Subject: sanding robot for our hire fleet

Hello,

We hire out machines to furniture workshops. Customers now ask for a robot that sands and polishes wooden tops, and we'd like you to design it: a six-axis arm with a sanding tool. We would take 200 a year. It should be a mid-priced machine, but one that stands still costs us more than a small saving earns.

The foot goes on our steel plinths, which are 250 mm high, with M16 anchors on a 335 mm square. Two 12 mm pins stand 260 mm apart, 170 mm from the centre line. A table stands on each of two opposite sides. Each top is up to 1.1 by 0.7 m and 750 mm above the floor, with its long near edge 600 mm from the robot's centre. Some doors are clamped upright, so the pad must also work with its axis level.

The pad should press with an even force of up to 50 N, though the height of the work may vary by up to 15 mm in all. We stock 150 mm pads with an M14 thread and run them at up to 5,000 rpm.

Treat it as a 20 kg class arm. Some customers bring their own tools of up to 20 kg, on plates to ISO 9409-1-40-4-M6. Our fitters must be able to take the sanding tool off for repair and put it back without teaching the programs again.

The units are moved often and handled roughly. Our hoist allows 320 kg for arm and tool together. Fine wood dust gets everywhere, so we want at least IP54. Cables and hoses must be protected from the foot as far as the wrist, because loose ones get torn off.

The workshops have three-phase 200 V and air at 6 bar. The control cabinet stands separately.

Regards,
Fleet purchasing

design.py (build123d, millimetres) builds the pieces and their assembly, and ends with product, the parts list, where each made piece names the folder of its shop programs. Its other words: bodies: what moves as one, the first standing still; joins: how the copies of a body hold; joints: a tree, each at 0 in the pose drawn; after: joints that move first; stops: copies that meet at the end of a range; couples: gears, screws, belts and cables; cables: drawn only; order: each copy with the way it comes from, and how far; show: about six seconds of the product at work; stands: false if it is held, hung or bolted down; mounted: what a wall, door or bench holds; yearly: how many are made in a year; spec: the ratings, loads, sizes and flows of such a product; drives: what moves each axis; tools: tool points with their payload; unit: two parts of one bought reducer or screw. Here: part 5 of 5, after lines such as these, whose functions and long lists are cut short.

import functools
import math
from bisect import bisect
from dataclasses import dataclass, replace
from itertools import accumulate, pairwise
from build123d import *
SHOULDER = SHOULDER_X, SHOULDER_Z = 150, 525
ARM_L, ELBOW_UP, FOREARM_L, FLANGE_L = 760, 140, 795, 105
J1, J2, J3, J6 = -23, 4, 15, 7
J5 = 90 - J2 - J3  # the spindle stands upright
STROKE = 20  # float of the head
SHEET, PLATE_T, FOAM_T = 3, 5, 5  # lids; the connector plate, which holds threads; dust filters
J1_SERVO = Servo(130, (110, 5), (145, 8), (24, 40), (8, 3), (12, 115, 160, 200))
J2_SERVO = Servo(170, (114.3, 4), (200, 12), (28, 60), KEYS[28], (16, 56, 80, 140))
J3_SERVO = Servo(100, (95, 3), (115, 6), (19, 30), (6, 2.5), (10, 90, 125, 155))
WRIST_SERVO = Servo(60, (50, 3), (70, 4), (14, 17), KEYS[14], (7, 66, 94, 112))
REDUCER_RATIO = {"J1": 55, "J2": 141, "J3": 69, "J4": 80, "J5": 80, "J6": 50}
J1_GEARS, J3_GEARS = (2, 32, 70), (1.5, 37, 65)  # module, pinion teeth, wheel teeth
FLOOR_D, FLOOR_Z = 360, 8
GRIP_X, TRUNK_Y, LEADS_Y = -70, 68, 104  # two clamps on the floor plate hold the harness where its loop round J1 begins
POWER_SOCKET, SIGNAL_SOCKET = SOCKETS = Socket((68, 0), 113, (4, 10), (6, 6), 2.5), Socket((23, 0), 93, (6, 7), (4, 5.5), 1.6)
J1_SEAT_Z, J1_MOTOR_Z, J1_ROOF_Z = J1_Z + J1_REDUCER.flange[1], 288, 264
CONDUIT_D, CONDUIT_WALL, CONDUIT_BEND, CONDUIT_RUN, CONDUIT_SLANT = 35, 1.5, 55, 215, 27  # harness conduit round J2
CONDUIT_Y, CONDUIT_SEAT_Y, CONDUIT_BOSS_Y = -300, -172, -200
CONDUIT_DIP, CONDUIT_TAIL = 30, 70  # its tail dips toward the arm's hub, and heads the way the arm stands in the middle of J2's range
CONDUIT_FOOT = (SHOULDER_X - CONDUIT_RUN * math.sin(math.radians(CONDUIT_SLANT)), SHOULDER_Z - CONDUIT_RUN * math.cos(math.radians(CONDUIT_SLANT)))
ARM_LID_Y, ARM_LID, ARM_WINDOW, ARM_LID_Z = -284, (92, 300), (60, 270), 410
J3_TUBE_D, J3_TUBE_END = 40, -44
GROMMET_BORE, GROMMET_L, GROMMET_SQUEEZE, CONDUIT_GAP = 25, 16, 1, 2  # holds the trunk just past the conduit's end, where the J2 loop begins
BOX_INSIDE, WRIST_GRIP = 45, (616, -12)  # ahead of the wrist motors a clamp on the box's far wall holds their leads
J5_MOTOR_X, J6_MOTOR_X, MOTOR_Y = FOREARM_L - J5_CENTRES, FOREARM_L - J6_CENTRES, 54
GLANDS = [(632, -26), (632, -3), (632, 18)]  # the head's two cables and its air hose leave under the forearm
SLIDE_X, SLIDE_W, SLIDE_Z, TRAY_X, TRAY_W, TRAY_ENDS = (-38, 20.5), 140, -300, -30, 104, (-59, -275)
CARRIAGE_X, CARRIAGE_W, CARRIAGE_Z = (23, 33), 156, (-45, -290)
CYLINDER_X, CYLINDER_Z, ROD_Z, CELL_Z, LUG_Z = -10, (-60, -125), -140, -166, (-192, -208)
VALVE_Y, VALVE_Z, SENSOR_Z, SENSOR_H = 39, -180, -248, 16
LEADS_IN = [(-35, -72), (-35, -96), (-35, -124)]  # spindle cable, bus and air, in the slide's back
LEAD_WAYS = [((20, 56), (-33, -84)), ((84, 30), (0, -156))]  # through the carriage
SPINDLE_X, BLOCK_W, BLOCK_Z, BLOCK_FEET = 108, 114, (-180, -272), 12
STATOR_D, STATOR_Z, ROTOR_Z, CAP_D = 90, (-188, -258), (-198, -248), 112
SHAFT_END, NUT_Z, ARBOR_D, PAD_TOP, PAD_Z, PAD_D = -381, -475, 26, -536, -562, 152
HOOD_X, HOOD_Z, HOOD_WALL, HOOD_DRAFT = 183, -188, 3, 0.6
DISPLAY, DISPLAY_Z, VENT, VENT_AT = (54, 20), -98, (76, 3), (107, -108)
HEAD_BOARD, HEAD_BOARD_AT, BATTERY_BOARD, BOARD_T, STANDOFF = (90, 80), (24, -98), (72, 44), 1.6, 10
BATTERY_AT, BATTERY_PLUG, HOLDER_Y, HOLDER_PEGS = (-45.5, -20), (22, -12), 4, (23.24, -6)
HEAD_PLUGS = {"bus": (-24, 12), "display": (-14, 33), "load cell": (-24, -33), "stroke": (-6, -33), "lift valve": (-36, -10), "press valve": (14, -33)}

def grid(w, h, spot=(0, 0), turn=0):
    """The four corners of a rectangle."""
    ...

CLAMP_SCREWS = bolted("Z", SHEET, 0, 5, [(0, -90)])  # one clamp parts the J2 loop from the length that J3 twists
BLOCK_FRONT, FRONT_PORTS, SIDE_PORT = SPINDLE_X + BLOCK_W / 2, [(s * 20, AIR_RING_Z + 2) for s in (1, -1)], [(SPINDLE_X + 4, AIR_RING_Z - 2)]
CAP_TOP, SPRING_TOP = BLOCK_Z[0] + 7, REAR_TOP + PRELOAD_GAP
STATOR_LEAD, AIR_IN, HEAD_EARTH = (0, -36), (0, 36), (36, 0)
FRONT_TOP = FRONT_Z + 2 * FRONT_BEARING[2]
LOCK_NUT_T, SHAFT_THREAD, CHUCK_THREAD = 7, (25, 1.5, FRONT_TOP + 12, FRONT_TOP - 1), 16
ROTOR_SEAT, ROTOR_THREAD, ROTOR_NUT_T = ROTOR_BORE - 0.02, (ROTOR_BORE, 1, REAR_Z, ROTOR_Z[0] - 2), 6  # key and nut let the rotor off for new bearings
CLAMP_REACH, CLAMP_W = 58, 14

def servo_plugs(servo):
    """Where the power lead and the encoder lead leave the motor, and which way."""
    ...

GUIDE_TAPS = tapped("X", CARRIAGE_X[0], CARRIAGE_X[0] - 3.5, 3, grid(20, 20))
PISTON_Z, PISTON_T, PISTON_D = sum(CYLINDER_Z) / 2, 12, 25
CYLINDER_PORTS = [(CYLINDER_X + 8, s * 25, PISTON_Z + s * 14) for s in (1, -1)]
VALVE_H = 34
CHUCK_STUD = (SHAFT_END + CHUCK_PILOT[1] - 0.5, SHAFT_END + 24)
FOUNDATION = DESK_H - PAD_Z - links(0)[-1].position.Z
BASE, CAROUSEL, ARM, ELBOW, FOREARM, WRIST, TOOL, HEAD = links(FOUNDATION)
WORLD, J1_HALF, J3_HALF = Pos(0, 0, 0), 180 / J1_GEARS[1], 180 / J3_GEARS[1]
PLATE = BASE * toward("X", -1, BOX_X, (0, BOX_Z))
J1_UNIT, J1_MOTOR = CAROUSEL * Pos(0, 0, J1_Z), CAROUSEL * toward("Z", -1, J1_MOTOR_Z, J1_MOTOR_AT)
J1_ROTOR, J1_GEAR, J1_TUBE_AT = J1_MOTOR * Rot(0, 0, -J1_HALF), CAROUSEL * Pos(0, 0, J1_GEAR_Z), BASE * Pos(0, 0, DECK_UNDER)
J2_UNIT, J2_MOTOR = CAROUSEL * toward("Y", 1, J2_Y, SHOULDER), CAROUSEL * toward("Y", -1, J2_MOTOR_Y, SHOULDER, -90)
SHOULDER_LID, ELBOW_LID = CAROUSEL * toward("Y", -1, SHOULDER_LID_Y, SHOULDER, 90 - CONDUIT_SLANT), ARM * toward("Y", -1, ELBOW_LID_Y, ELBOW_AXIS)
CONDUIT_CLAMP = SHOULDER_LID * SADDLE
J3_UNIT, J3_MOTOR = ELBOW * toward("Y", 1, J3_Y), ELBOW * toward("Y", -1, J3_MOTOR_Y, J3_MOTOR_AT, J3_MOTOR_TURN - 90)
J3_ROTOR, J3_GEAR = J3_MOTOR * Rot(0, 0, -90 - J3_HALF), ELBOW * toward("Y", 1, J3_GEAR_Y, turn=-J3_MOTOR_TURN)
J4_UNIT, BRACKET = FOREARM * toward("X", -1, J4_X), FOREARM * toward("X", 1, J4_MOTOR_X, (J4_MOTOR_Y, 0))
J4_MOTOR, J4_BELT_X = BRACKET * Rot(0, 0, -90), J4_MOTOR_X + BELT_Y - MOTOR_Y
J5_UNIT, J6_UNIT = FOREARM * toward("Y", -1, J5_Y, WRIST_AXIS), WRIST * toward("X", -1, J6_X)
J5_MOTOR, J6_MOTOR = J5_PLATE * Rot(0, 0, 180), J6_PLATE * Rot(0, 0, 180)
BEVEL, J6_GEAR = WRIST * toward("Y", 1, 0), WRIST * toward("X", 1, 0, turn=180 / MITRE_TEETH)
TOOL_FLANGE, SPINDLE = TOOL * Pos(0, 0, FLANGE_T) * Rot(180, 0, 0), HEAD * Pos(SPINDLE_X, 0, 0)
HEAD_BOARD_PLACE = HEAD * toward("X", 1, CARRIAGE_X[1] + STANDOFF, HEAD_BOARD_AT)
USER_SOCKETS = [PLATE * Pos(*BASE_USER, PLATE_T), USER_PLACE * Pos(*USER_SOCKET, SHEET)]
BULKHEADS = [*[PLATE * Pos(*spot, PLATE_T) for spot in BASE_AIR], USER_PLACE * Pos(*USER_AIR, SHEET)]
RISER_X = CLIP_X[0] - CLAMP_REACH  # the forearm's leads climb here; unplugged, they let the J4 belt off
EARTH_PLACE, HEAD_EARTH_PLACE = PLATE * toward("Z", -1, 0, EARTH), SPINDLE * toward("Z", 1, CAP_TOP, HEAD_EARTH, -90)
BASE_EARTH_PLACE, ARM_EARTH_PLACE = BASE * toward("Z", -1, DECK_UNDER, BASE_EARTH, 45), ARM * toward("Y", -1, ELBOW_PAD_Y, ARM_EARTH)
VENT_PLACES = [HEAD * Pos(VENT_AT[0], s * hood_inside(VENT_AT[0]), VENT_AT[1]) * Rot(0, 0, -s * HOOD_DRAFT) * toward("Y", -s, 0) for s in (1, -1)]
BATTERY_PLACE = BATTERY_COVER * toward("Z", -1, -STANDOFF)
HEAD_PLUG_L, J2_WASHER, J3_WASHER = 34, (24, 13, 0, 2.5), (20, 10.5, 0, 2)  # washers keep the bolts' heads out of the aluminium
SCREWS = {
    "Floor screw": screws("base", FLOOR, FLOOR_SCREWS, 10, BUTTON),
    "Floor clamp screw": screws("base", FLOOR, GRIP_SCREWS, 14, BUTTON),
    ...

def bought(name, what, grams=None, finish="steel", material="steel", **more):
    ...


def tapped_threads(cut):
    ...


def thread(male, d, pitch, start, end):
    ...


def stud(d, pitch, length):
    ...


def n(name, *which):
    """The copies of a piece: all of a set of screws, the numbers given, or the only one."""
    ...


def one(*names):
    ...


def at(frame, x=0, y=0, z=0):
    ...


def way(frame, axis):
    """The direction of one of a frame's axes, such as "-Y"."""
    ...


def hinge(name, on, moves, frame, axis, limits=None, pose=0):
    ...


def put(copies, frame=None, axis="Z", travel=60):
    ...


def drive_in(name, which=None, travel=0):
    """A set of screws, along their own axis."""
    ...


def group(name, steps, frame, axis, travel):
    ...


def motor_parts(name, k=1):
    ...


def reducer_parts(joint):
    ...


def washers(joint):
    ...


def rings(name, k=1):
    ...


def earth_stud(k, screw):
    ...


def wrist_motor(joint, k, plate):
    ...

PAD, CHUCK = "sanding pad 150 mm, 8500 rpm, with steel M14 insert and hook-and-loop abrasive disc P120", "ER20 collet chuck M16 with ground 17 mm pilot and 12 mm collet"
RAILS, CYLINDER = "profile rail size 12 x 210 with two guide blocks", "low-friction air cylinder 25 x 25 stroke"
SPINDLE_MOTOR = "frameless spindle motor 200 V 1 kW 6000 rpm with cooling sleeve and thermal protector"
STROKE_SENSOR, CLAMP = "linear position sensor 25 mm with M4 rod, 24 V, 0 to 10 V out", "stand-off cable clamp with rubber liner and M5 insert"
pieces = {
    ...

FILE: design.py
    **bought("Spindle lip seal", "rotary shaft seal 32 x 45 x 7 FKM with dry-running PTFE lip", 10, "black rubber", "rubber FKM"),
    **bought("End cover", "rubber-coated bore cap 28 x 7", 6, "black rubber", "rubber NBR"),
    **bought("Rotor nut", "bearing lock nut KM4, M20 x 1", 19, threads=[thread(False, *ROTOR_THREAD[:2], 0, ROTOR_NUT_T)]),
    **bought("Exhaust filter", "sintered exhaust filter M10 x 1", 9, "chrome", "brass", threads=stud(10, 1, 7)),
    **bought("Rail", RAILS, 140), **bought("Guide block", RAILS, 54, threads=tapped_threads(GUIDE_TAPS)),
    **bought("Force cylinder", CYLINDER, 260, "aluminium", "aluminium"),
    **bought("Piston", CYLINDER, 60, threads=[thread(True, 8, 1.25, ROD_Z, ROD_Z - 10)]),
    **bought("Load cell", "in-line load cell 500 N", 60, threads=[thread(False, 8, 1.25, 0, -13), thread(True, 8, 1.25, CELL_Z - ROD_Z, CELL_Z - ROD_Z - 10)]),
    **bought("Floating coupling", "floating joint M8", 50, threads=[thread(False, 8, 1.25, 0, -13), thread(True, 8, 1.25, LUG_Z[0] - CELL_Z, LUG_Z[0] - CELL_Z - 12)]),
    **bought("Proportional valve", "proportional pressure valve 24 V 2 W, 0 to 6 bar", 110, "black plastic", "aluminium"),
    **bought("Stroke sensor", STROKE_SENSOR, 30, "black plastic", "PA6"), **bought("Sensor rod", STROKE_SENSOR, 5, threads=[thread(True, 4, 0.7, 7, 0)]),
    **bought("Cooling inlet", "push-in air fitting M5 for 4 mm hose, with 1.3 mm orifice", 5, "chrome", "brass", threads=stud(5, 0.8, 5)),
    **bought("Cooling vent", "sintered vent M10 x 1", 20, "brass", "brass", threads=stud(10, 1, 6)),
    **bought("Preload washer", "bowed spring washer for bearing 6003, 28 x 34.4 x 0.6, 3 high when free", 2, material="spring steel", flexible=True),
    **bought("Cooling silencer", "exhaust silencer M10 x 1", 40, "chrome", "aluminium", threads=stud(10, 1, 6)),
    **bought("Spindle stator", SPINDLE_MOTOR, 1500, "copper"), **bought("Spindle rotor", SPINDLE_MOTOR, 600),
    **bought("Lock nut", "bearing lock nut KM5, M25 x 1.5", 25, threads=[thread(False, 25, 1.5, 0, LOCK_NUT_T)]),
    **bought("Collet chuck", CHUCK, 420, threads=[thread(True, CHUCK_THREAD, 2, *CHUCK_STUD)]),
    **bought("Collet", CHUCK, 25), **bought("Collet nut", CHUCK, 55),
    **bought("Pad hub", PAD, 90, "black plastic", "PA6-GF30", threads=[thread(False, 14, 2, PAD_TOP, PAD_TOP - 18.5)]),
    **bought("Pad foam", PAD, 70, "#f2e414 plastic", "foam"), **bought("Abrasive disc", PAD, 10, "#d8c41c paint", "card"),
    **bought("Force display", "LED panel display 5 V", 20, "black plastic", "ABS"),
    **bought("Desk", "wooden desk, the workpiece", 38000, "#5a2d10 paint", "walnut", prop=True),
    **bought("Desk foot", "wooden desk, the workpiece", 300, "#e4e0dc paint", "aluminium", prop=True),
    **{name: {"bought": f"{s.standard} M{s.m}x{s.length}", "finish": "zinc steel" if "earth" in name.lower() else "blackened steel"} for name, s in SCREWS.items()},
}

bodies = {
    "base": one("Base"),
    "carousel": one("Carousel", "J1 reducer case", "J2 reducer case", "J1 lip seal", "Conduit") + n("Large O-ring", 1, 2) + n("Grease nipple", 1, 2)
    + n("Eye bolt", 1, 2) + n("Grease plug", *range(1, 7)) + motor_parts("J1")[:3] + motor_parts("J2")[:3]
    + one("Shoulder lid", "Shoulder V-ring", "Lid plug", "Conduit grommet", "Conduit clamp"),
    "J1 gear": one("J1 reducer input", "J1 centre gear"),
    "J1 rotor": one("J1 motor rotor", "J1 pinion", "J1 end washer"),
    "J2 rotor": one("J2 motor rotor", "Coupling spider", "J2 reducer input") + n("J2 coupling", 1, 2),
    "lower arm": one("Lower arm", "J2 reducer output", "J3 reducer output", "Elbow lid", "Arm lid", "Elbow buffer", "J3 cable tube")
    + n("Harness clamp", 1) + n("Arm plug", 1, 2) + washers("J2") + washers("J3") + one("Gauge pin") + n("Outlet plug", 2, 3)
    + n("Earth lock washer", 4) + n("Earth lug", 4),
    "elbow": one("Elbow housing", "Elbow cover", "User plate", "J3 reducer case", "Small O-ring", "J3 lip seal", "J4 reducer case", "J4 motor bracket", "J4 belt")
    + n("Side plug", 1, 2, 3) + n("Rear plug", 1, 2, 3) + n("User socket", 2) + n("Socket nut", 2) + n("Air bulkhead", 3) + n("Bulkhead nut", 3)
    + one("J4 belt shim", "Harness coupling", "Coupling clamp", "Root bearing outer") + n("Grease nipple", 3) + n("Grease plug", 7)
    + motor_parts("J3")[:3] + motor_parts("Wrist", 1)[:3],
    "J3 gear": one("J3 reducer input", "J3 centre gear"),
    "J3 rotor": one("J3 motor rotor", "J3 pinion", "J3 end washer"),
    "J4 input": one("J4 wave generator", "J4 pulley"),
    "J4 rotor": n("Wrist motor rotor", 1) + n("Pulley", 1),
    "forearm": one("Forearm", "J4 reducer output", "J4 cable tube", "Large gland", "Cheek", "Fork nose", "J5 belt", "J6 belt", "J5 reducer case", "Cheek bearing outer")
    + n("Small gland", 1, 2) + one("Cheek pin", "Diamond pin") + n("Motor plate", 1, 2) + n("Belt cover", 1, 2) + motor_parts("Wrist", 2)[:3] + motor_parts("Wrist", 3)[:3]
    + one("Root bearing inner", "Wrist lead clamp"),
    "J5 input": one("J5 wave generator", "J5 pulley"),
    "J5 rotor": n("Wrist motor rotor", 2) + n("Pulley", 2),
    "J6 rotor": n("Wrist motor rotor", 3) + n("Pulley", 3),
    "wrist": one("Wrist body", "J5 reducer output", "Bevel cartridge", "Cheek bearing inner", "J6 reducer case") + n("Bevel bearing outer", 1, 2)
    + n("Wrist grease plug", 1, 2),
    "bevel shaft": one("Bevel shaft", "Mitre gear", "Gear key", "Pulley key") + n("Bevel bearing inner", 1, 2) + n("Pulley", 4),
    "J6 input": one("J6 wave generator") + n("Mitre gear", 2),
    "flange": one("Tool flange", "J6 reducer output", "Flange pin", "Head adapter", "Slide body", "Force cylinder", "Stroke sensor", "Slide pin") + n("Diamond pin", 2)
    + n("Exhaust filter", 1, 2) + n("Rail", 1, 2) + n("Proportional valve", 1, 2) + one("Spindle plug", "Bus plug", "Air plug"),
    "carriage": one("Carriage", "Piston", "Load cell", "Floating coupling", "Drive lug", "Head board", "Spindle block", "Cooling silencer", "Spindle stator", "Rear cap",
                    "Spindle snout", "Front cap", "Rear bearing outer", "Preload washer", "Hood", "Force display", "Sensor rod", "Cooling inlet", "Stator gland")
    + n("Guide block", 1, 2, 3, 4) + n("Head board post", 1, 2, 3, 4) + n("Cooling vent", 1, 2) + n("Front bearing outer", 1, 2)
    + n("Earth lock washer", 2) + n("Earth lug", 2) + one("Dust wiper", "Floor filter", "End cover", "Spindle lip seal") + n("Vent filter", 1, 2)
    + n("Stop sleeve", 1, 2, 3) + n("Stop buffer", 1, 2, 3) + one("Block pin") + n("Diamond pin", 3),
    "spindle": one("Spindle shaft", "Spindle rotor", "Rear bearing inner", "Lock nut", "Collet chuck", "Collet", "Collet nut", "Pad arbor", "Pad hub", "Pad foam",
                   "Abrasive disc", "Rotor key", "Rotor nut")
    + n("Front bearing inner", 1, 2),
}
for name, screw_set in SCREWS.items():
    bodies[screw_set.link] += n(name)

head_steps = [
    put("Slide body"), put(one("Spindle plug", "Bus plug", "Air plug"), HEAD, "-X", 20), put(n("Exhaust filter", 1, 2), HEAD, "Y", 20),
    *group("cylinder", [put(one("Force cylinder", "Piston")), put("Load cell", HEAD, "-Z", 20), put("Floating coupling", HEAD, "-Z", 20),
                        put("Drive lug", HEAD, "-Z", 20), put(one("Stroke sensor", "Sensor rod"), HEAD, "-Z", 20)], HEAD, "X", 70),
    drive_in("Cylinder screw"), drive_in("Sensor screw"), put(n("Proportional valve", 1, 2), HEAD, "X", 70), drive_in("Valve screw"),
    put(n("Rail", 1) + n("Guide block", 1, 2), HEAD, "X", 30), put(n("Rail", 2) + n("Guide block", 3, 4), HEAD, "X", 30), drive_in("Rail screw"),
    *group("carriage", [put("Carriage"), put("Dust wiper", HEAD, "-X", 25), *[put(n("Stop sleeve", k) + n("Stop buffer", k), HEAD, "-X", 25) for k in (1, 2, 3)],
                        drive_in("Stop screw"), put(one("Block pin") + n("Diamond pin", 3), HEAD, "X", 20)], HEAD, "X", 30),
    drive_in("Guide screw"), drive_in("Lug screw"),
    put(n("Head board post", 1, 2, 3, 4), HEAD, "X", 15), put("Head board", HEAD, "X", 15), drive_in("Head board screw"),
    *group("spindle", [
        put("Spindle snout"),
        *group("spindle shaft", [put("Spindle shaft"), put(rings("Front", 1), HEAD, "Z", 210), put(rings("Front", 2), HEAD, "Z", 200), put("Lock nut", HEAD, "Z", 180),
                                 put("Rotor key", HEAD, "X", 15)], HEAD, "-Z", 220),
        *group("front cap", [put("Front cap"), put("Spindle lip seal", HEAD, "Z", 15)], HEAD, "-Z", 30),
        drive_in("Front cap screw"), put("Spindle block", HEAD, "Z", 120), drive_in("Snout screw"),
        put(one("Spindle stator", "Spindle rotor"), HEAD, "Z", 110), put("Rotor nut", HEAD, "Z", 40), put(rings("Rear"), HEAD, "Z", 20), put("Preload washer", HEAD, "Z", 10),
        put("Rear cap", HEAD, "Z", 30), drive_in("Rear cap screw"), put(one("Stator gland", "Cooling inlet", "End cover"), HEAD, "Z", 15),
        *earth_stud(2, "Head earth screw"),
        put(n("Cooling vent", 1, 2), HEAD, "X", 15), put("Cooling silencer", HEAD, "Y", 15)], HEAD, "X", 40),
    drive_in("Spindle block screw"), put("Floor filter", HEAD, "Z", 30),
    *group("hood", [put("Hood"), put("Force display", HEAD, "X", 20), *[put(n("Vent filter", k), VENT_PLACES[k - 1], "Z", 15) for k in (1, 2)]], HEAD, "X", 170),
    drive_in("Near hood screw"), drive_in("Far hood screw"),
]

# Both looms come with their contacts crimped on. The forearm's is drawn in and clamped before the fork nose goes on, and the trunk once the conduit is fitted;
# the contacts then click into the coupling and the plugs, and a release tool frees them for a change.
# The stand-off clamps open by a catch: those in the base through the connector window, the one in the arm with its lid held beside its opening.
# The conduit clamp is off meanwhile. Each clamp is closed at its own tape mark on the loom, which sets the free lengths.
# Three plastic shims centre the shoulder lid in the arm while its clamp and the conduit's set screw are tightened, and are then pulled out.
# Motor flanges, output faces, tube flanges, lids, covers and the conduit clamp are bedded in liquid gasket, which isn't drawn
# The endless belts are slipped over their pulleys while the motor is loose, and its screws then tension them
order = [
    put("Base"), put(n("Deck plug", *range(1, 7)), BASE, "Z", 70),
    *group("carousel", [
        put("Carousel"), put("J1 lip seal", CAROUSEL, "-Z", 100), put(n("Grease nipple", 2) + n("Grease plug", 2, 3, 4, 5, 6), CAROUSEL, "Y", 200),
        *group("J1 reducer", [put(reducer_parts("J1")), {"put": n("Large O-ring", 1), "in_place": "opened"}, put("J1 centre gear", CAROUSEL, "Z", 20),
                              drive_in("J1 gear screw")], CAROUSEL, "-Z", 110),
        drive_in("J1 case bolt"), put(one("Grease nipple", "Grease plug"), CAROUSEL, "Z", 20), put(n("Eye bolt", 1, 2), CAROUSEL, "Z", 30)], BASE, "Z", 60),
    drive_in("J1 output bolt", travel=180), put("J1 cable tube", BASE, "-Z", 290), drive_in("J1 tube screw"),
    put("Outlet plug", BASE, "-Z", 20), *earth_stud(3, "Base earth screw"),
    *group("J1 motor", [put(motor_parts("J1")), put("J1 pinion", J1_MOTOR), put("J1 end washer", J1_MOTOR), drive_in("J1 pinion screw")], CAROUSEL, "Z", 430),
    drive_in("J1 motor bolt"),
    *group("J2 reducer", [put(reducer_parts("J2")), {"put": n("Large O-ring", 2), "in_place": "opened"}, put("J2 coupling", J2_UNIT, "Z", 40),
                          drive_in("Coupling screw", [1]), put("Coupling spider", J2_UNIT, "Z", 25)], CAROUSEL, "-Y", 160), drive_in("J2 case bolt"),
    *group("J2 motor", [put(motor_parts("J2")), put(n("J2 coupling", 2), J2_MOTOR, "Z", 40), drive_in("Coupling screw", [2])], CAROUSEL, "Y", 280),
    drive_in("J2 motor bolt"),
    put("Lower arm", ARM, "-Y"), put(washers("J2"), ARM, "-Y", 80), drive_in("J2 output bolt", travel=120),
    put("Elbow buffer", ARM, "-Y", 30), put(n("Arm plug", 1, 2), ARM, "Y", 15), put("Gauge pin", ARM, "X", 15),
    put(n("Outlet plug", 2), ARM, "-Y", 20),
    *group("elbow", [
        put("Elbow housing"), put("J3 lip seal", ELBOW, "-Y", 100), put(n("Side plug", 1, 2, 3), ELBOW, "-Y", 15), put(n("Rear plug", 1, 2, 3), ELBOW, "-X", 15),
        *group("J3 reducer", [put(reducer_parts("J3")), {"put": one("Small O-ring"), "in_place": "opened"}, put("J3 centre gear", ELBOW, "Y", 20),
                              drive_in("J3 gear screw")], ELBOW, "-Y", 100),
        drive_in("J3 case bolt"), put(n("Grease nipple", 3) + n("Grease plug", 7), ELBOW, "Y", 140), put("J4 belt shim", ELBOW, "Y", 200),
        *group("J4 motor", wrist_motor("J4", 1, one("J4 motor bracket")), ELBOW, "Y", 210),
        *group("J4 reducer", [put(reducer_parts("J4")), put("J4 pulley", ELBOW, "-X", 30), drive_in("J4 pulley screw")], ELBOW, "X", 120), drive_in("J4 case bolt"),
        {"put": one("J4 belt"), "in_place": "wound"}, drive_in("Bracket screw"),
        *group("J3 motor", [put(motor_parts("J3")), put("J3 pinion", J3_MOTOR), put("J3 end washer", J3_MOTOR), drive_in("J3 pinion screw")], ELBOW, "Y", 170),
        drive_in("J3 motor bolt")], ARM, "Y", 40),
    put(washers("J3"), ARM, "-Y", 100), drive_in("J3 output bolt", travel=130), put("J3 cable tube", ARM, "-Y", 220), drive_in("J3 tube screw"),
    put(n("Outlet plug", 3), ARM, "-Y", 20), put(n("Earth lock washer", 4), ARM, "-Y", 100),
    {"put": n("Earth lug", 4), "path": [[far * v for v in way(ARM, axis)] for axis, far in (("-Y", 25), ("-X", 15), ("-Y", 80))]},
    drive_in("Arm earth screw", travel=110),
    *group("forearm", [put("Forearm"), put(rings("Root"), FOREARM, "-X", 45), put("J4 cable tube", FOREARM, "-X", 25)], FOREARM, "X", 115), drive_in("J4 output bolt"),
    put(one("Large gland") + n("Small gland", 1, 2), FOREARM, "-Z", 20),
    *group("J5 motor", wrist_motor("J5", 2, n("Motor plate", 1)), FOREARM, "-Y", 130), drive_in("J5 plate screw"),
    *group("J6 motor", wrist_motor("J6", 3, n("Motor plate", 2)), FOREARM, "Y", 130), drive_in("J6 plate screw"),
    put("Wrist lead clamp", FOREARM, "X", 70), drive_in("Wrist clamp screw"), put("Fork nose", FOREARM, "X", 200), drive_in("Far nose screw"),
    put(reducer_parts("J5"), FOREARM, "Y", 130), drive_in("J5 case screw"), put("J5 pulley", FOREARM, "-Y", 25), drive_in("J5 pulley screw"),
    put("Wrist body", WRIST, "Y", 90), drive_in("J5 output screw", travel=75), put(n("Wrist grease plug", 1, 2), WRIST, "-X", 15),
    *group("bevel cartridge", [
        put("Bevel cartridge"), put(rings("Bevel", 1), BEVEL, "-Z", 15),
        *group("bevel shaft", [put("Bevel shaft"), put(rings("Bevel", 2), BEVEL, "-Z", 50)], BEVEL, "Z", 60),
        put(one("Gear key", "Pulley key"), BEVEL, "X", 15), put("Mitre gear", BEVEL, "-Z", 25), drive_in("Driving mitre screw")], BEVEL, "Z", 50),
    drive_in("Cartridge screw"), put(one("Cheek pin", "Diamond pin"), FOREARM, "Y", 20),
    *group("cheek", [put("Cheek"), put(rings("Cheek"), FOREARM, "-Y", 15)], FOREARM, "Y", 40), drive_in("Cheek screw"), drive_in("Near nose screw"),
    put(n("Pulley", 4), FOREARM, "Y", 25), drive_in("J6 pulley screw"),
    *group("J6 reducer", [put(reducer_parts("J6")), put(n("Mitre gear", 2), WRIST, "-X", 25), drive_in("Driven mitre screw")], WRIST, "X", 70), drive_in("J6 case screw"),
    {"put": one("J5 belt", "J6 belt"), "in_place": "wound"},
    *group("tool flange", [put("Tool flange"), put("Flange pin", HEAD, "-Z", 20)], HEAD, "-Z", 20), drive_in("Flange screw"),
    {"group": "harness coupling", "steps": [put("Coupling clamp"), put("Harness coupling", ELBOW, "Z", 40)]},
    {"put": ["@harness coupling"], "path": [[11 * v for v in way(ELBOW, "-X")], [160 * v for v in way(ELBOW, "Y")]]}, drive_in("Coupling clamp screw"),
    *group("shoulder lid", [
        put("Shoulder lid"), put("Shoulder V-ring", SHOULDER_LID, "-Z", 15), put("Lid plug", SHOULDER_LID, "Z", 15),
        put(one("Conduit", "Conduit grommet"), CONDUIT_CLAMP, "X", 50), put("Conduit clamp", CONDUIT_CLAMP, "X", 30),
        drive_in("Conduit clamp screw")], ARM, "-Y", 50),
    drive_in("Conduit set screw"), put("Elbow lid", ARM, "-Y", 30), drive_in("Elbow lid screw"),
    *group("arm lid", [put("Arm lid"), put(n("Harness clamp", 1), ARM, "Y", 15), drive_in("Clamp screw")], ARM, "-Y", 100), drive_in("Arm lid screw"),
    put("Elbow cover", ELBOW, "Y", 70), drive_in("Elbow cover screw", travel=85),
    *group("user plate", [put("User plate"), put(n("User socket", 2) + n("Air bulkhead", 3), ELBOW, "Y", 20),
                          put(n("Socket nut", 2) + n("Bulkhead nut", 3), ELBOW, "-Y", 15)], ELBOW, "Y", 20), drive_in("User plate screw"),
    *group("connector plate", [
        put("Connector plate"), put(one("Main socket", "Signal socket"), PLATE, "Z", 30), drive_in("Socket screw"),
        put(one("User socket") + n("Air bulkhead", 1, 2), PLATE, "Z", 20),
        put(one("Socket nut") + n("Bulkhead nut", 1, 2), PLATE, "-Z", 15), *earth_stud(1, "Earth screw"), put("Earth nut", PLATE, "Z", 10)], PLATE, "Z", 40),
    drive_in("Connector plate screw"),
    *group("battery", [put("Battery lid"), put(n("Battery board post", 1, 2, 3, 4), PLATE, "-Z", 15), put("Battery board", PLATE, "-Z", 15),
                       drive_in("Battery board screw")], PLATE, "Z", 40),
    drive_in("Battery lid screw"),
    *group("floor plate", [put("Floor plate"), put(n("Harness clamp", 2) + one("Lead clamp"), BASE, "Z", 15), drive_in("Floor clamp screw")], BASE, "-Z", 100),
    drive_in("Floor screw"),
    *group("head adapter", [put("Head adapter"), put(one("Slide pin") + n("Diamond pin", 2), HEAD, "-Z", 20)], HEAD, "-Z", 20), drive_in("Adapter screw"),
    *group("head", head_steps, HEAD, "-Z", 20), drive_in("Slide screw"),
    put(n("Belt cover", 1), FOREARM, "Y", 30), drive_in("Near cover screw"), put(n("Belt cover", 2), FOREARM, "-Y", 30), drive_in("Far cover screw"),
    put(one("Collet chuck", "Collet", "Collet nut"), HEAD, "-Z", 30), put("Pad arbor", HEAD, "-Z", 40), put(one("Pad hub", "Pad foam", "Abrasive disc"), HEAD, "-Z", 20),
    put(one("Desk") + n("Desk foot", 1, 2, 3, 4), WORLD, "-Y", 900),
]


# ---------------------------------------------------------------- Harness
def corners(link, frame, *points, r=0):
    """Corners of a cable's way, each rounded to r, or to a little over three diameters."""
    return [(link, Vector(at(frame, *p)), r) for p in points]


def passing(link, frame, axis, *points):
    """Points that a cable passes in a free curve, heading along one of the frame's axes."""
    return corners(link, frame, *points, r=Vector(way(frame, axis)))


def in_bundle(spine, turn, off):
    """The way of one cable that lies so far off a bundle's middle."""
    legs = [(b[1] - a[1]).normalized() for a, b in pairwise(spine)]
    side, out = legs[0].cross(Vector(0, 0, 1)).normalized().rotate(Axis((0, 0, 0), legs[0]), turn) * off, []
    for (link, here, r), before, after in zip(spine, legs[:1] + legs, legs + legs[-1:]):
        lean, inward = side.dot(after) / (1 + before.dot(after)), after - before * before.dot(after)
        out.append((link, here + side - before * lean, r if isinstance(r, Vector) else r and r - side.dot(inward.normalized())))
        side -= (before + after) * lean
    return out


def plug(link, motor, size, which, lead):
    """The last leg of a motor's power (0) or encoder (1) lead."""
    tip, out = map(Vector, servo_plugs(size)[which])
    return corners(link, motor, tip + out * lead, tip)


def cable(d, finish, route):
    legs = [(b[1] - a[1]).normalized() for a, b in pairwise(route)]
    through = []
    for (link, here, r), before, after in zip(route, legs[:1] + legs, legs + legs[-1:]):
        if isinstance(r, Vector):
            through.append([link, list(here), list(r)])
            continue
        reach = (r or 3.3 * d) * math.tan(math.radians(before.get_angle(after)) / 2)
        ends = [(here - before * reach, before), (here + after * reach, after)] if reach > 1 else [(here, after)]
        through += [[link, list(p), list(heading)] for p, heading in ends]
    return {"d": d, "finish": finish, "through": through}


POWER, SIGNAL, HOSE, EARTH_WIRE = "black rubber", "#3c3c3c rubber", "#2f6fd0 plastic", "#9bb322 plastic"
RUN_Z, ARM_RUN_Y, SOCKET_BACK = FLOOR_Z + CLAMP_REACH, ARM_LID_Y + CLAMP_REACH, PLATE_T - 14
# The trunk lies still in the conduit. It crosses J2 as a free, untied loop, 400 long, from the conduit clamp to the clamp in the arm.
# The loop lies across the axis, so that J2 bends it to either side instead of twisting it. A greased abrasion sleeve covers it, which isn't drawn
LOOP_BELLY, LOOP_END_Z = (40, -188, 110), ARM_LID_Z + CLAMP_SCREWS.spots[0][1] - CLAMP_W / 2
PACKED, PACKED_POINTS = 0.8, slice(10, 13)  # from the grommet to the loop's belly the leads lie close, at this share of their distance from the trunk's middle
HALF_BEND = CONDUIT_BEND * math.tan(math.radians((90 + CONDUIT_DIP) / 4))
# J1 and J3 twist the trunk, and a free, untied loop in a greased sleeve gives each the length for it. One runs round the inside of the base before it rises
# through J1; the other runs on along the J3 axis and turns back under the elbow cover
TRUNK_BEND, LOOM_BEND, TRUNK_ASIDE, BESIDE_TRUNK = 65, 47, -8, 20  # the J1 and J2 motors' leads lie beside the trunk
J1_LOOP_FRONT, J1_LOOP_REAR, J1_LOOP_Y, J1_LOOP_Z = 134, -103, -139, 44
J3_RUN_Y, J3_LOOP_X, J3_LOOP_Y, J3_LOOP_Z = -222, -32, 114, 8
TRUNK = [
    *corners("base", BASE, (GRIP_X - 35, TRUNK_Y, RUN_Z)), *corners("base", BASE, (J1_LOOP_FRONT, TRUNK_Y, RUN_Z), (J1_LOOP_FRONT, J1_LOOP_Y, J1_LOOP_Z), r=100),
    *corners("base", BASE, (J1_LOOP_REAR, J1_LOOP_Y, J1_LOOP_Z), (J1_LOOP_REAR, TRUNK_ASIDE, J1_LOOP_Z), r=TRUNK_BEND), *corners("base", BASE, (0, TRUNK_ASIDE, 94), r=74),
    *corners("carousel", BASE, (0, TRUNK_ASIDE, CONDUIT_FOOT[1]), r=62), *corners("carousel", CAROUSEL, (CONDUIT_FOOT[0], -105, CONDUIT_FOOT[1]), r=TRUNK_BEND),
    *corners("carousel", CAROUSEL, (CONDUIT_FOOT[0], CONDUIT_Y + CONDUIT_BEND - HALF_BEND, CONDUIT_FOOT[1]), r=CONDUIT_BEND - 2),
    *corners("carousel", CONDUIT_CLAMP, (0, 0, GROMMET_L + CONDUIT_GAP + CONDUIT_TAIL + HALF_BEND), r=CONDUIT_BEND - 2),
    *passing("carousel", CONDUIT_CLAMP, "-Z", (0, 0, GROMMET_L), (0, 0, 0)), *passing("lower arm", ARM, "Z", LOOP_BELLY, (0, ARM_RUN_Y, LOOP_END_Z)),
    *corners("lower arm", ARM, (0, ARM_RUN_Y, 550), (0, J3_RUN_Y, 640), r=120), *corners("lower arm", ARM, (0, J3_RUN_Y, ARM_L), r=TRUNK_BEND),
    *corners("elbow", ELBOW, (0, J3_TUBE_END + 14, 0), (J3_LOOP_X, 36, 0), r=TRUNK_BEND),
    *corners("elbow", ELBOW, (J3_LOOP_X, J3_LOOP_Y, 0), (RISER_X, J3_LOOP_Y, J3_LOOP_Z), r=58), *corners("elbow", ELBOW, (RISER_X, 28, J3_LOOP_Z))]
FOREARM_TRUNK = [TRUNK[-1], *corners("elbow", ELBOW, (RISER_X, 0, J3_LOOP_Z), r=32), *corners("elbow", ELBOW, (RISER_X, 0, ELBOW_UP), r=LOOM_BEND),
                 *corners("forearm", FOREARM, (285, 0, 0))]

# A lead is a braided sleeve of loose, greased, fine-stranded cores with thin ETFE walls (2.6 across at 2.5 mm2), which slide on each other as a joint twists.
# Behind its socket it fans out, each core to a contact of its own; the fan isn't drawn
# Leads and hoses are torsion-rated robot grade: 180 degrees a metre either way, and moving bends of 7.5 diameters.
# The forearm has no room for a loop, so its loom, from the coupling on, is of the high-torsion grade: 360 degrees a metre either way.
# Every free length is laid untwisted with its joint at the middle of its range.
# Each lead: diameter, the middle of its contacts (socket, x, y), and its place in the trunk (angle, distance from the middle)
LEADS = {"J3 power": (7.5, (0, 7, -21), 200, 11.2), "J3 encoder": (4.5, (1, 7, -21), 167, 12.6), "J4 power": (6, (0, -7, -7), 236, 12),
         "J4 encoder": (4.5, (1, -7, -7), 269, 12.6), "J5 power": (6, (0, 7, -7), 302, 12), "J5 encoder": (4.5, (1, 7, -7), 335, 12.6),
         "J6 power": (6, (0, -7, 7), 8, 12), "J6 encoder": (4.5, (1, -7, 7), 41, 12.6), "spindle": (7, (0, 7, 7), 0, 4.2),
         "head bus": (5, (1, 7, 7), 125, 4.6), "head air": (6, None, 235, 4.6), "user": (6, None, 82, 12), "user air": (6, None, 126, 12)}
ENCODER_PINS = [(1, -7, -21), (1, -7, 21), *(LEADS[f"J{k} encoder"][1] for k in range(3, 7))]  # J1 to J6
IN_FOREARM = {"spindle": 0, "head bus": 54, "head air": 105, "J6 power": 158, "J5 encoder": 207, "J5 power": 256, "J6 encoder": 305}
LANE_Z, BETWEEN_MOTORS = 38, J6_MOTOR_X + 42  # the ways over and under the wrist motors, and up between them
COIL_AT, COIL_W, COIL_Z, COIL_PITCH, COIL_TURNS = (-173, -93), 64, -250, 30, 4


def from_socket(socket, x, y):
    spot = Vector(SOCKETS[socket].spot) + Vector(x, y)
    return corners("base", PLATE, (spot.X, spot.Y, SOCKET_BACK), (spot.X, spot.Y, SOCKET_BACK - 45))


def in_trunk(turn, off):
    route = in_bundle(TRUNK, turn, off)
    route[PACKED_POINTS] = in_bundle(TRUNK, turn, PACKED * off)[PACKED_POINTS]
    return route


def to_elbow(name, start=None):
    """To the end of the J3 loop, where the motors' leads are tied to those that the coupling holds; the ties aren't drawn."""
    _, pin, turn, off = LEADS[name]
    first = corners("base", start, (0, 0, -10), (0, 0, -65)) if start else from_socket(*pin)
    return first + in_trunk(turn, off)


def to_forearm(name, start=None):
    _, *route, (link, last, _) = in_bundle(FOREARM_TRUNK, IN_FOREARM[name], 10.8 - LEADS[name][0] / 2)
    return [*to_elbow(name, start)[:-1], *route, (link, last, 8 * LEADS[name][0])]


def up_j1(pin, turn, off, top):
    """Through the second clamp, then round the loop and up the J1 tube beside the trunk, to which it is tied above the tube; the ties aren't drawn."""
    (_, first, _), *loop, (_, last, _) = in_bundle(TRUNK, turn, off)[:7]
    grip = first + Vector(way(BASE, "Y")) * (LEADS_Y - TRUNK_Y - BESIDE_TRUNK)
    return (from_socket(*pin) + corners("base", WORLD, *[grip + Vector(way(BASE, "X")) * along for along in (15, 50)]) + loop
            + corners("carousel", WORLD, (last.X, last.Y, FOUNDATION + top)))


def to_wrist(name, k, lane):
    """With some slack along the forearm, forward over both motors, down through the clamp where J4's twist ends, and back under the motors."""
    x, y = grid(5.5, 5.5, (WRIST_GRIP[0], CLAMP_REACH - BOX_INSIDE))[k]
    return (to_forearm(name) + corners("forearm", FOREARM, (335, lane - 10, -22), (425, lane, LANE_Z), (520, lane, LANE_Z), (x, y, LANE_Z), r=LOOM_BEND)
            + corners("forearm", FOREARM, (x, y, -LANE_Z)))


def back_to_j6(which):
    """Up between the wrist motors, and over that of J6 to its plug."""
    y = MOTOR_Y + servo_plugs(WRIST_SERVO)[which][0][2]
    return corners("forearm", FOREARM, (BETWEEN_MOTORS, y, -LANE_Z), (BETWEEN_MOTORS, y, LANE_Z)) + plug("forearm", J6_MOTOR, WRIST_SERVO, which, 30)


def to_head(name, k, start=None):
    """Over the wrist motors, out under the forearm, and through a retractile coil to its plug on the slide's back."""
    (x, y), (head_y, head_z), lane, aside = GLANDS[k], LEADS_IN[k], -14 + 8 * k, Vector(8, 9, 9) * k
    square, last = grid(COIL_W, COIL_W, COIL_AT, 180), 4 * COIL_TURNS + 1
    coil = [Vector(*square[i % 4], COIL_Z + COIL_PITCH * (last - i) / 4) + aside for i in range(last + 1)]
    riser = Vector(-112, -70, COIL_Z) + aside
    return (to_forearm(name, start) + corners("forearm", FOREARM, (415, lane, 36), (590, lane, LANE_Z), r=TRUNK_BEND)
            + corners("forearm", FOREARM, (x, y, LANE_Z), (x, y, -100))
            + corners("flange", HEAD, (coil[0].X, coil[0].Y, -30)) + corners("flange", HEAD, *coil, r=COIL_W / 2 - 4)
            + corners("flange", HEAD, riser, (riser.X, head_y, head_z), (SLIDE_X[0] - HEAD_PLUG_L, head_y, head_z)))


def from_battery(pole):
    return corners("base", BATTERY_PLACE, *[(BATTERY_PLUG[0] + 2.5 * pole, BATTERY_PLUG[1], z) for z in (BOARD_T, 48)])


def from_plug(k):
    return corners("flange", HEAD, (TRAY_X, *LEADS_IN[k]))


def to_board(name, lead=26, aside=0):
    x, y = HEAD_PLUGS[name]
    return corners("carriage", HEAD_BOARD_PLACE, (x + aside, y, lead), (x + aside, y, BOARD_T))


def under_board(y, lead=26):
    return corners("carriage", HEAD, (CARRIAGE_X[1] + STANDOFF + lead, y, LEAD_WAYS[1][1][1]))


VALVE_TOP, VALVE_UNDER, VALVE_FRONT = VALVE_Z + 27, VALVE_Z - 27, TRAY_X + VALVE_H

# Supply rails. Their sources, breakers and fuses, and all drivers with their overload trips, stand in the controller's cabinet, whose two-channel
# stop button drops the main contactor, the brakes and the air. The robot works behind the cell's interlocked guard.
#   200 V three-phase servo bus, 3.5 kVA, through the power socket (16 A a pin, 32 A peak):
#     J1 driver 9 A rated, 26 A peak, and J2 driver 14 A, 32 A: 4 x 2.5 mm2; J3 driver 6 A, 17 A: 4 x 1.5; J4, J5, J6 drivers 2.6 A, 8 A: 4 x 0.5;
#     spindle driver 4 A, 12 A: 4 x 1, with a pair for its thermal protector
#     The power socket's 40 poles take 21 phases, 12 brake cores and that pair, 35 in all; the earth cores go to its earth terminals
#   Earth: studs on bare faces of connector plate, base, lower arm and spindle, each with its wire; carousel, elbow and forearm are earthed by their own
#     motors' earth cores, and the conduit by the cup point of its set screw, in a seat and on an end that are left bare; the shoulder lid by its bare saddle
#     on the conduit's bare tail
#   24 V brake rail, 4 A: one output for each of the six brakes (0.3 to 0.9 A), on a pair in that motor's power lead
#   5 V encoder rail, 1.2 A, through the signal socket: one serial input for each of the six encoders, which also reports its motor's thermal protector;
#     each encoder lead has three pairs: supply and data from the socket, and 3.6 V from the battery board, which holds the counts with the cabinet unplugged.
#     The socket's 42 poles take 6 x 4 encoder cores, 4 of the head bus and 3 by which the controller watches the battery, 31 in all
#   24 V head rail, 1 A, with RS-485 in the head bus: the head board drives both valves (0.1 A each) and the display,
#     and reads the load cell, the stroke sensor and its own tilt sensor
#   Air, 6 bar: one hose to the outlet on the elbow, beside the 17 user cores, and one to the head. There it runs through both valves' supply ports and on
#     to the spindle: 95 l/min pass the inlet's orifice, the stator's flutes and groove, and the three vents. The valves vent into the tray,
#     and their air leaves by the filters and under the wiper, against the dust.
# Outside the forearm the head's leads are sheathed in polyurethane, and their coil pays out to 1.3 m; J6 at either end of its range needs 1.05 m.
# The controller's model of the tool keeps the head off the forearm, which it would meet about 115 degrees from a straight wrist.
cables = [
    cable(8.5, POWER, up_j1((0, -7, -21), 193, BESIDE_TRUNK, 305) + plug("carousel", J1_MOTOR, J1_SERVO, 0, 22)),
    cable(4.5, SIGNAL, up_j1(ENCODER_PINS[0], 185, BESIDE_TRUNK + 6, 320) + plug("carousel", J1_MOTOR, J1_SERVO, 1, 60)),
    cable(8.5, POWER, up_j1((0, -7, 21), 167, BESIDE_TRUNK, 385) + plug("carousel", J2_MOTOR, J2_SERVO, 0, 95)),
    cable(4.5, SIGNAL, up_j1(ENCODER_PINS[1], 175, BESIDE_TRUNK + 6, 400) + plug("carousel", J2_MOTOR, J2_SERVO, 1, 80)),
    cable(7.5, POWER, to_elbow("J3 power") + corners("elbow", J3_MOTOR, (64, -66, -28)) + plug("elbow", J3_MOTOR, J3_SERVO, 0, 30)),
    cable(4.5, SIGNAL, to_elbow("J3 encoder") + plug("elbow", J3_MOTOR, J3_SERVO, 1, 25)),
    cable(6, POWER, to_elbow("J4 power") + corners("elbow", ELBOW, (92, -26, 10)) + plug("elbow", J4_MOTOR, WRIST_SERVO, 0, 42)),
    cable(4.5, SIGNAL, to_elbow("J4 encoder") + corners("elbow", ELBOW, (74, -32, 16)) + plug("elbow", J4_MOTOR, WRIST_SERVO, 1, 38)),
    cable(6, POWER, to_wrist("J5 power", 2, 16) + plug("forearm", J5_MOTOR, WRIST_SERVO, 0, 30)),
    cable(4.5, SIGNAL, to_wrist("J5 encoder", 1, 28) + plug("forearm", J5_MOTOR, WRIST_SERVO, 1, 30)),
    cable(6, POWER, to_wrist("J6 power", 0, 34) + back_to_j6(0)),
    cable(4.5, SIGNAL, to_wrist("J6 encoder", 3, 22) + back_to_j6(1)),
    cable(6, SIGNAL, to_elbow("user", USER_SOCKETS[0]) + corners("elbow", USER_SOCKETS[1], (0, 0, -110), (0, 0, -10))),
    cable(6, HOSE, to_elbow("user air", BULKHEADS[0]) + corners("elbow", BULKHEADS[2], (0, 0, -110), (0, 0, -10))),
    cable(7, POWER, to_head("spindle", 0)), cable(5, SIGNAL, to_head("head bus", 1)), cable(6, HOSE, to_head("head air", 2, BULKHEADS[1])),
    cable(7, POWER, from_plug(0) + corners("carriage", SPINDLE, (*STATOR_LEAD, LEADS_IN[0][1]), (*STATOR_LEAD, STATOR_Z[0]))),
    cable(3, EARTH_WIRE, corners("flange", HEAD, (TRAY_X, LEADS_IN[0][0], LEADS_IN[0][1] + 5.5))
          + corners("carriage", SPINDLE, (HEAD_EARTH[0], LEADS_IN[0][0], LEADS_IN[0][1] + 5.5)) + corners("carriage", HEAD_EARTH_PLACE, (28, 0, 2.6), (16, 0, 2.6))),
    cable(5, SIGNAL, from_plug(1) + corners("carriage", HEAD, (80, *LEADS_IN[1])) + to_board("bus", 37)),
    cable(6, HOSE, from_plug(2) + corners("flange", HEAD, (-9, *LEADS_IN[2]), (-9, LEADS_IN[2][0], VALVE_TOP))),
    cable(4, HOSE, corners("flange", HEAD, (VALVE_FRONT, 29.5, -158)) + corners("carriage", HEAD, (76, 29.5, -158), (82, 32, -124))
          + corners("carriage", SPINDLE, (*AIR_IN, -124), (*AIR_IN, CAP_TOP + 14))),
    cable(4, HOSE, corners("flange", HEAD, *[(-4, s * VALVE_Y, z) for s, z in ((-1, VALVE_UNDER), (-1, -232), (1, -232), (1, VALVE_UNDER))])),
    *[cable(4, HOSE, corners("flange", HEAD, (x, y * 1.8, VALVE_TOP), (x, y * 1.8, z), (x, y, z))) for x, y, z in CYLINDER_PORTS],
    cable(3, SIGNAL, corners("flange", HEAD, (VALVE_FRONT, -35, -165)) + under_board(-35, 32) + to_board("lift valve", 32)),
    cable(3, SIGNAL, corners("flange", HEAD, (VALVE_FRONT, 35, -165)) + under_board(35) + to_board("press valve")),
    cable(3, SIGNAL, corners("carriage", HEAD, (CYLINDER_X + 12, 0, -156)) + under_board(0) + to_board("load cell")),
    cable(3, SIGNAL, corners("flange", HEAD, (TRAY_X + SENSOR_H, 0, SENSOR_Z), (10, 0, SENSOR_Z), (10, 22, -228), (10, 22, -156)) + under_board(22) + to_board("stroke")),
    *[cable(2.5, SIGNAL, corners("carriage", HEAD, (HOOD_X - 14, 8 * s, DISPLAY_Z), (HOOD_X - 40, 8 * s, DISPLAY_Z)) + to_board("display", 40, 2 * s))
      for s in (-1, 1)],  # the display's supply pair and data pair end in one plug
    *[cable(1.6, SIGNAL, from_battery(k) + from_socket(1, 0, 7 * k - 14)[::-1]) for k in (-1, 0, 1)],  # the cell's backup, ground and sense cores
    # Backup and ground are spliced into six pairs at the battery plug; each enters an encoder lead where its sleeve opens behind the socket
    *[cable(2, SIGNAL, from_battery(-0.5) + from_socket(*pin)[::-1]) for pin in ENCODER_PINS],
    cable(3, EARTH_WIRE, corners("base", EARTH_PLACE, (16, 0, 2.6), (27, 0, 2.6), (27, 0, 58)) + from_socket(0, 0, 34)[::-1]),
    cable(3, EARTH_WIRE, from_socket(0, 5, 34) + corners("base", BASE_EARTH_PLACE, (27, 0, 30), (27, 0, 2.6), (16, 0, 2.6))),
    cable(3, EARTH_WIRE, from_socket(0, 0, -34) + in_trunk(104, 13.4)[:-6] + corners("lower arm", ARM_EARTH_PLACE, (30, -30, 2.6), (30, 0, 2.6), (16, 0, 2.6))),
]


def sanding(x, y, lift=0):
    """Joint moves that bring the upright wrist so far from its working place, with the head's heading kept."""
    to = Vector(at(WRIST)) + Vector(x, y, lift - FOUNDATION - SHOULDER_Z)
    swivel, out = math.degrees(math.atan2(to.X, -to.Y)), math.hypot(to.X, to.Y) - SHOULDER_X
    span, upper = math.hypot(out, to.Z), math.hypot(FOREARM_L, ELBOW_UP)
    shoulder = math.degrees(math.atan2(out, to.Z) - math.acos((ARM_L ** 2 + span ** 2 - upper ** 2) / (2 * ARM_L * span)))
    elbow = 90 + math.degrees(math.atan2(ELBOW_UP, FOREARM_L) - math.acos((ARM_L ** 2 + upper ** 2 - span ** 2) / (2 * ARM_L * upper)))
    moves = {"J1": swivel - J1, "J2": shoulder - J2, "J3": elbow - J3, "J4": 0, "J5": 90 - shoulder - elbow - J5, "J6": swivel - J1}
    return {joint: round(angle, 2) for joint, angle in moves.items()}


PASS = [(-250, 40), (-250, -90), (0, -90), (250, -90), (480, -90), (480, -220), (240, -220), (0, -220)]
show = [
    {"move": {**sanding(0, 0, 190), "J4": 40, "J5": -30, "J6": 60, "float": -STROKE / 2, "spindle": 360}, "seconds": 0.9},
    {"move": {**sanding(-250, 40, 60), "float": -STROKE / 2, "spindle": 900}, "seconds": 0.7},
    *[{"move": {**sanding(*spot, 0.3), "float": 0, "spindle": 1500 + 600 * k}, "seconds": 0.5, "steady": True} for k, spot in enumerate(PASS)],
    {"move": {**sanding(0, 0, 120), "float": -STROKE / 2, "spindle": 6300}, "seconds": 0.6},
    {"move": {**sanding(0, 0), "float": 0, "spindle": 6480}, "seconds": 0.4},
]

product = {
    "name": "Six-axis sanding robot with constant-force head",
    "yearly": 200,
    "pieces": pieces,
    "bodies": bodies,
    "joins": [
        ["J1 lip seal-1", "Carousel-1", "press"], ["J3 lip seal-1", "Elbow housing-1", "press"],
        *[[plug, "Elbow housing-1", "press"] for plug in n("Side plug", 1, 2, 3) + n("Rear plug", 1, 2, 3)],
        *[[plug, "Lower arm-1", "press"] for plug in n("Arm plug", 1, 2)], *[[plug, "Base-1", "press"] for plug in n("Deck plug", *range(1, 7))],
        ["J2 coupling-1", "J2 reducer input-1", "clamp"], ["J2 coupling-2", "J2 motor rotor-1", "clamp"], ["Root bearing inner-1", "Forearm-1", "press"],
        ["Spindle lip seal-1", "Front cap-1", "press"], ["End cover-1", "Rear cap-1", "press"],
        ["Dust wiper-1", "Carriage-1", "glue"], ["Floor filter-1", "Spindle block-1", "glue"], *[[mat, "Hood-1", "glue"] for mat in n("Vent filter", 1, 2)],
        ["Cheek pin-1", "Forearm-1", "press"], ["Slide pin-1", "Head adapter-1", "press"], ["Block pin-1", "Carriage-1", "press"],
        ["Diamond pin-1", "Forearm-1", "press"], ["Diamond pin-2", "Head adapter-1", "press"], ["Diamond pin-3", "Carriage-1", "press"],
        ["Flange pin-1", "Tool flange-1", "press"], ["Gauge pin-1", "Lower arm-1", "press"],
        ["Cheek bearing outer-1", "Cheek-1", "press"], ["Cheek bearing inner-1", "Bevel cartridge-1", "press"],
        *[[ring, "Bevel cartridge-1", "press"] for ring in n("Bevel bearing outer", 1, 2)],
        *[[ring, "Bevel shaft-1", "press"] for ring in n("Bevel bearing inner", 1, 2)],
        *[[ring, "Spindle shaft-1", "press"] for ring in n("Front bearing inner", 1, 2) + n("Rear bearing inner")],
        *[[ring, "Spindle snout-1", "press"] for ring in n("Front bearing outer", 1, 2)],
        ["Spindle stator-1", "Spindle block-1", "glue"],
        ["Lid plug-1", "Shoulder lid-1", "press"], ["Shoulder V-ring-1", "Shoulder lid-1", "press"], ["Conduit clamp-1", "Conduit-1", "clamp"],
        ["Collet-1", "Pad arbor-1", "clamp"], ["Coupling clamp-1", "Harness coupling-1", "clamp"], ["Force display-1", "Hood-1", "glue"],
    ],
    "joints": [
        hinge("J1", "base", "carousel", BASE * Pos(0, 0, J1_SEAT_Z), "Z", (-180, 180), J1),
        hinge("J2", "carousel", "lower arm", ARM, "Y", (-105, 155), J2),
        hinge("J3", "lower arm", "elbow", ELBOW, "Y", (-240, 80), J3),
        hinge("J4", "elbow", "forearm", J4_UNIT, "-Z", (-200, 200)),
        hinge("J5", "forearm", "wrist", WRIST, "Y", (-150, 150), J5),
        hinge("J6", "wrist", "flange", TOOL, "-Z", (-455, 455), -J6),
        {"name": "float", "type": "slide", "on": "flange", "moves": "carriage", "at": at(HEAD, CYLINDER_X, 0, PISTON_Z), "axis": way(HEAD, "Z"),
         "range": [-STROKE / 2, STROKE / 2],
         "after": {"J3": -3}},
        # The spindle runs clockwise as seen from above, so that the drag of the pad tightens the right-hand threads of chuck and pad
        hinge("spindle", "carriage", "spindle", SPINDLE * Pos(0, 0, FRONT_TOP), "-Z"),
        hinge("J1 gear", "carousel", "J1 gear", J1_GEAR, "Z"), hinge("J1 rotor", "carousel", "J1 rotor", J1_MOTOR, "-Z"),
        hinge("J2 rotor", "carousel", "J2 rotor", J2_MOTOR, "-Z"),
        hinge("J3 gear", "elbow", "J3 gear", J3_GEAR, "Z"), hinge("J3 rotor", "elbow", "J3 rotor", J3_MOTOR, "-Z"),
        hinge("J4 input", "elbow", "J4 input", J4_UNIT, "-Z"), hinge("J4 rotor", "elbow", "J4 rotor", J4_MOTOR, "Z"),
        hinge("J5 input", "forearm", "J5 input", J5_UNIT, "-Z"), hinge("J5 rotor", "forearm", "J5 rotor", J5_MOTOR, "-Z"),
        hinge("J6 input", "wrist", "J6 input", J6_UNIT, "-Z"), hinge("bevel shaft", "wrist", "bevel shaft", BEVEL, "Z"),
        hinge("J6 rotor", "forearm", "J6 rotor", J6_MOTOR, "Z"),
    ],
    "stops": [{"joint": "float", "at": s * STROKE / 2, "between": [f"Stop buffer-{k}", "Slide body-1"]} for k, s in ((1, 1), (2, -1))],
    "couples": [
        *[{"follows": follower, "drive": joint, "ratio": sign * REDUCER_RATIO[joint], "between": [reducer_parts(joint)[2], reducer_parts(joint)[part]], "unit": True}
          for joint, follower, sign, part in (("J1", "J1 gear", 1, 0), ("J2", "J2 rotor", -1, 1), ("J3", "J3 gear", 1, 0),
                                              ("J4", "J4 input", -1, 1), ("J5", "J5 input", -1, 1), ("J6", "J6 input", -1, 1))],
        {"follows": "J1 rotor", "drive": "J1 gear", "ratio": -J1_GEARS[2] / J1_GEARS[1], "between": ["J1 pinion-1", "J1 centre gear-1"]},
        {"follows": "J3 rotor", "drive": "J3 gear", "ratio": -J3_GEARS[2] / J3_GEARS[1], "between": ["J3 pinion-1", "J3 centre gear-1"]},
        {"follows": "J4 rotor", "drive": "J4 input", "between": ["Pulley-1", "J4 pulley-1"], "belt": "J4 belt-1"},
        {"follows": "J5 rotor", "drive": "J5 input", "between": ["Pulley-2", "J5 pulley-1"], "belt": "J5 belt-1"},
        {"follows": "bevel shaft", "drive": "J6 input", "ratio": -1, "between": ["Mitre gear-1", "Mitre gear-2"]},
        {"follows": "J6 rotor", "drive": "bevel shaft", "between": ["Pulley-3", "Pulley-4"], "belt": "J6 belt-1"},
    ],
    # With the tool level J4 and J5 hold up to 89 N m, which is within the 113 that their gears allow as a mean.
    "drives": [
        {"joint": "J1", "by": one("J1 motor stator", "J1 motor rotor"), "rated": 780, "peak": 2000, "speed": 197, "brake": True},
        {"joint": "J2", "by": one("J2 motor stator", "J2 motor rotor"), "rated": 1250, "peak": 3000, "speed": 190, "brake": True},
        {"joint": "J3", "by": one("J3 motor stator", "J3 motor rotor"), "rated": 420, "peak": 825, "speed": 210, "brake": True},
        {"joint": "J4", "by": n("Wrist motor stator", 1) + n("Wrist motor rotor", 1), "rated": 82, "peak": 178, "speed": 410, "brake": True},
        {"joint": "J5", "by": n("Wrist motor stator", 2) + n("Wrist motor rotor", 2), "rated": 82, "peak": 178, "speed": 410, "brake": True},
        {"joint": "J6", "by": n("Wrist motor stator", 3) + n("Wrist motor rotor", 3), "rated": 33, "peak": 73, "speed": 620, "brake": True, "with": "J5"},
        {"joint": "float", "by": one("Force cylinder", "Piston"), "rated": 245, "peak": 290, "speed": 100},
        {"joint": "spindle", "by": one("Spindle stator", "Spindle rotor"), "rated": 1.6, "peak": 4.8, "speed": 36000},
    ],
    "tools": [{"on": "Pad hub-1", "at": at(SPINDLE, z=PAD_Z), "payload_kg": 6}],
    "cables": cables,
    "order": order,
    "show": show,
    "stands": False,
    "mounted": ["Base-1"],
    "spec": {
        "grams": 283000,  # 268 kg of arm and 15 kg of head
        "flows": [{"of": "air", "bar": 0.1, "in": at(SPINDLE, *AIR_IN, CAP_TOP - 7), "out": at(HEAD, SIDE_PORT[0][0], BLOCK_W / 2 + 10, SIDE_PORT[0][1]), "bore": 2}],
    },
}
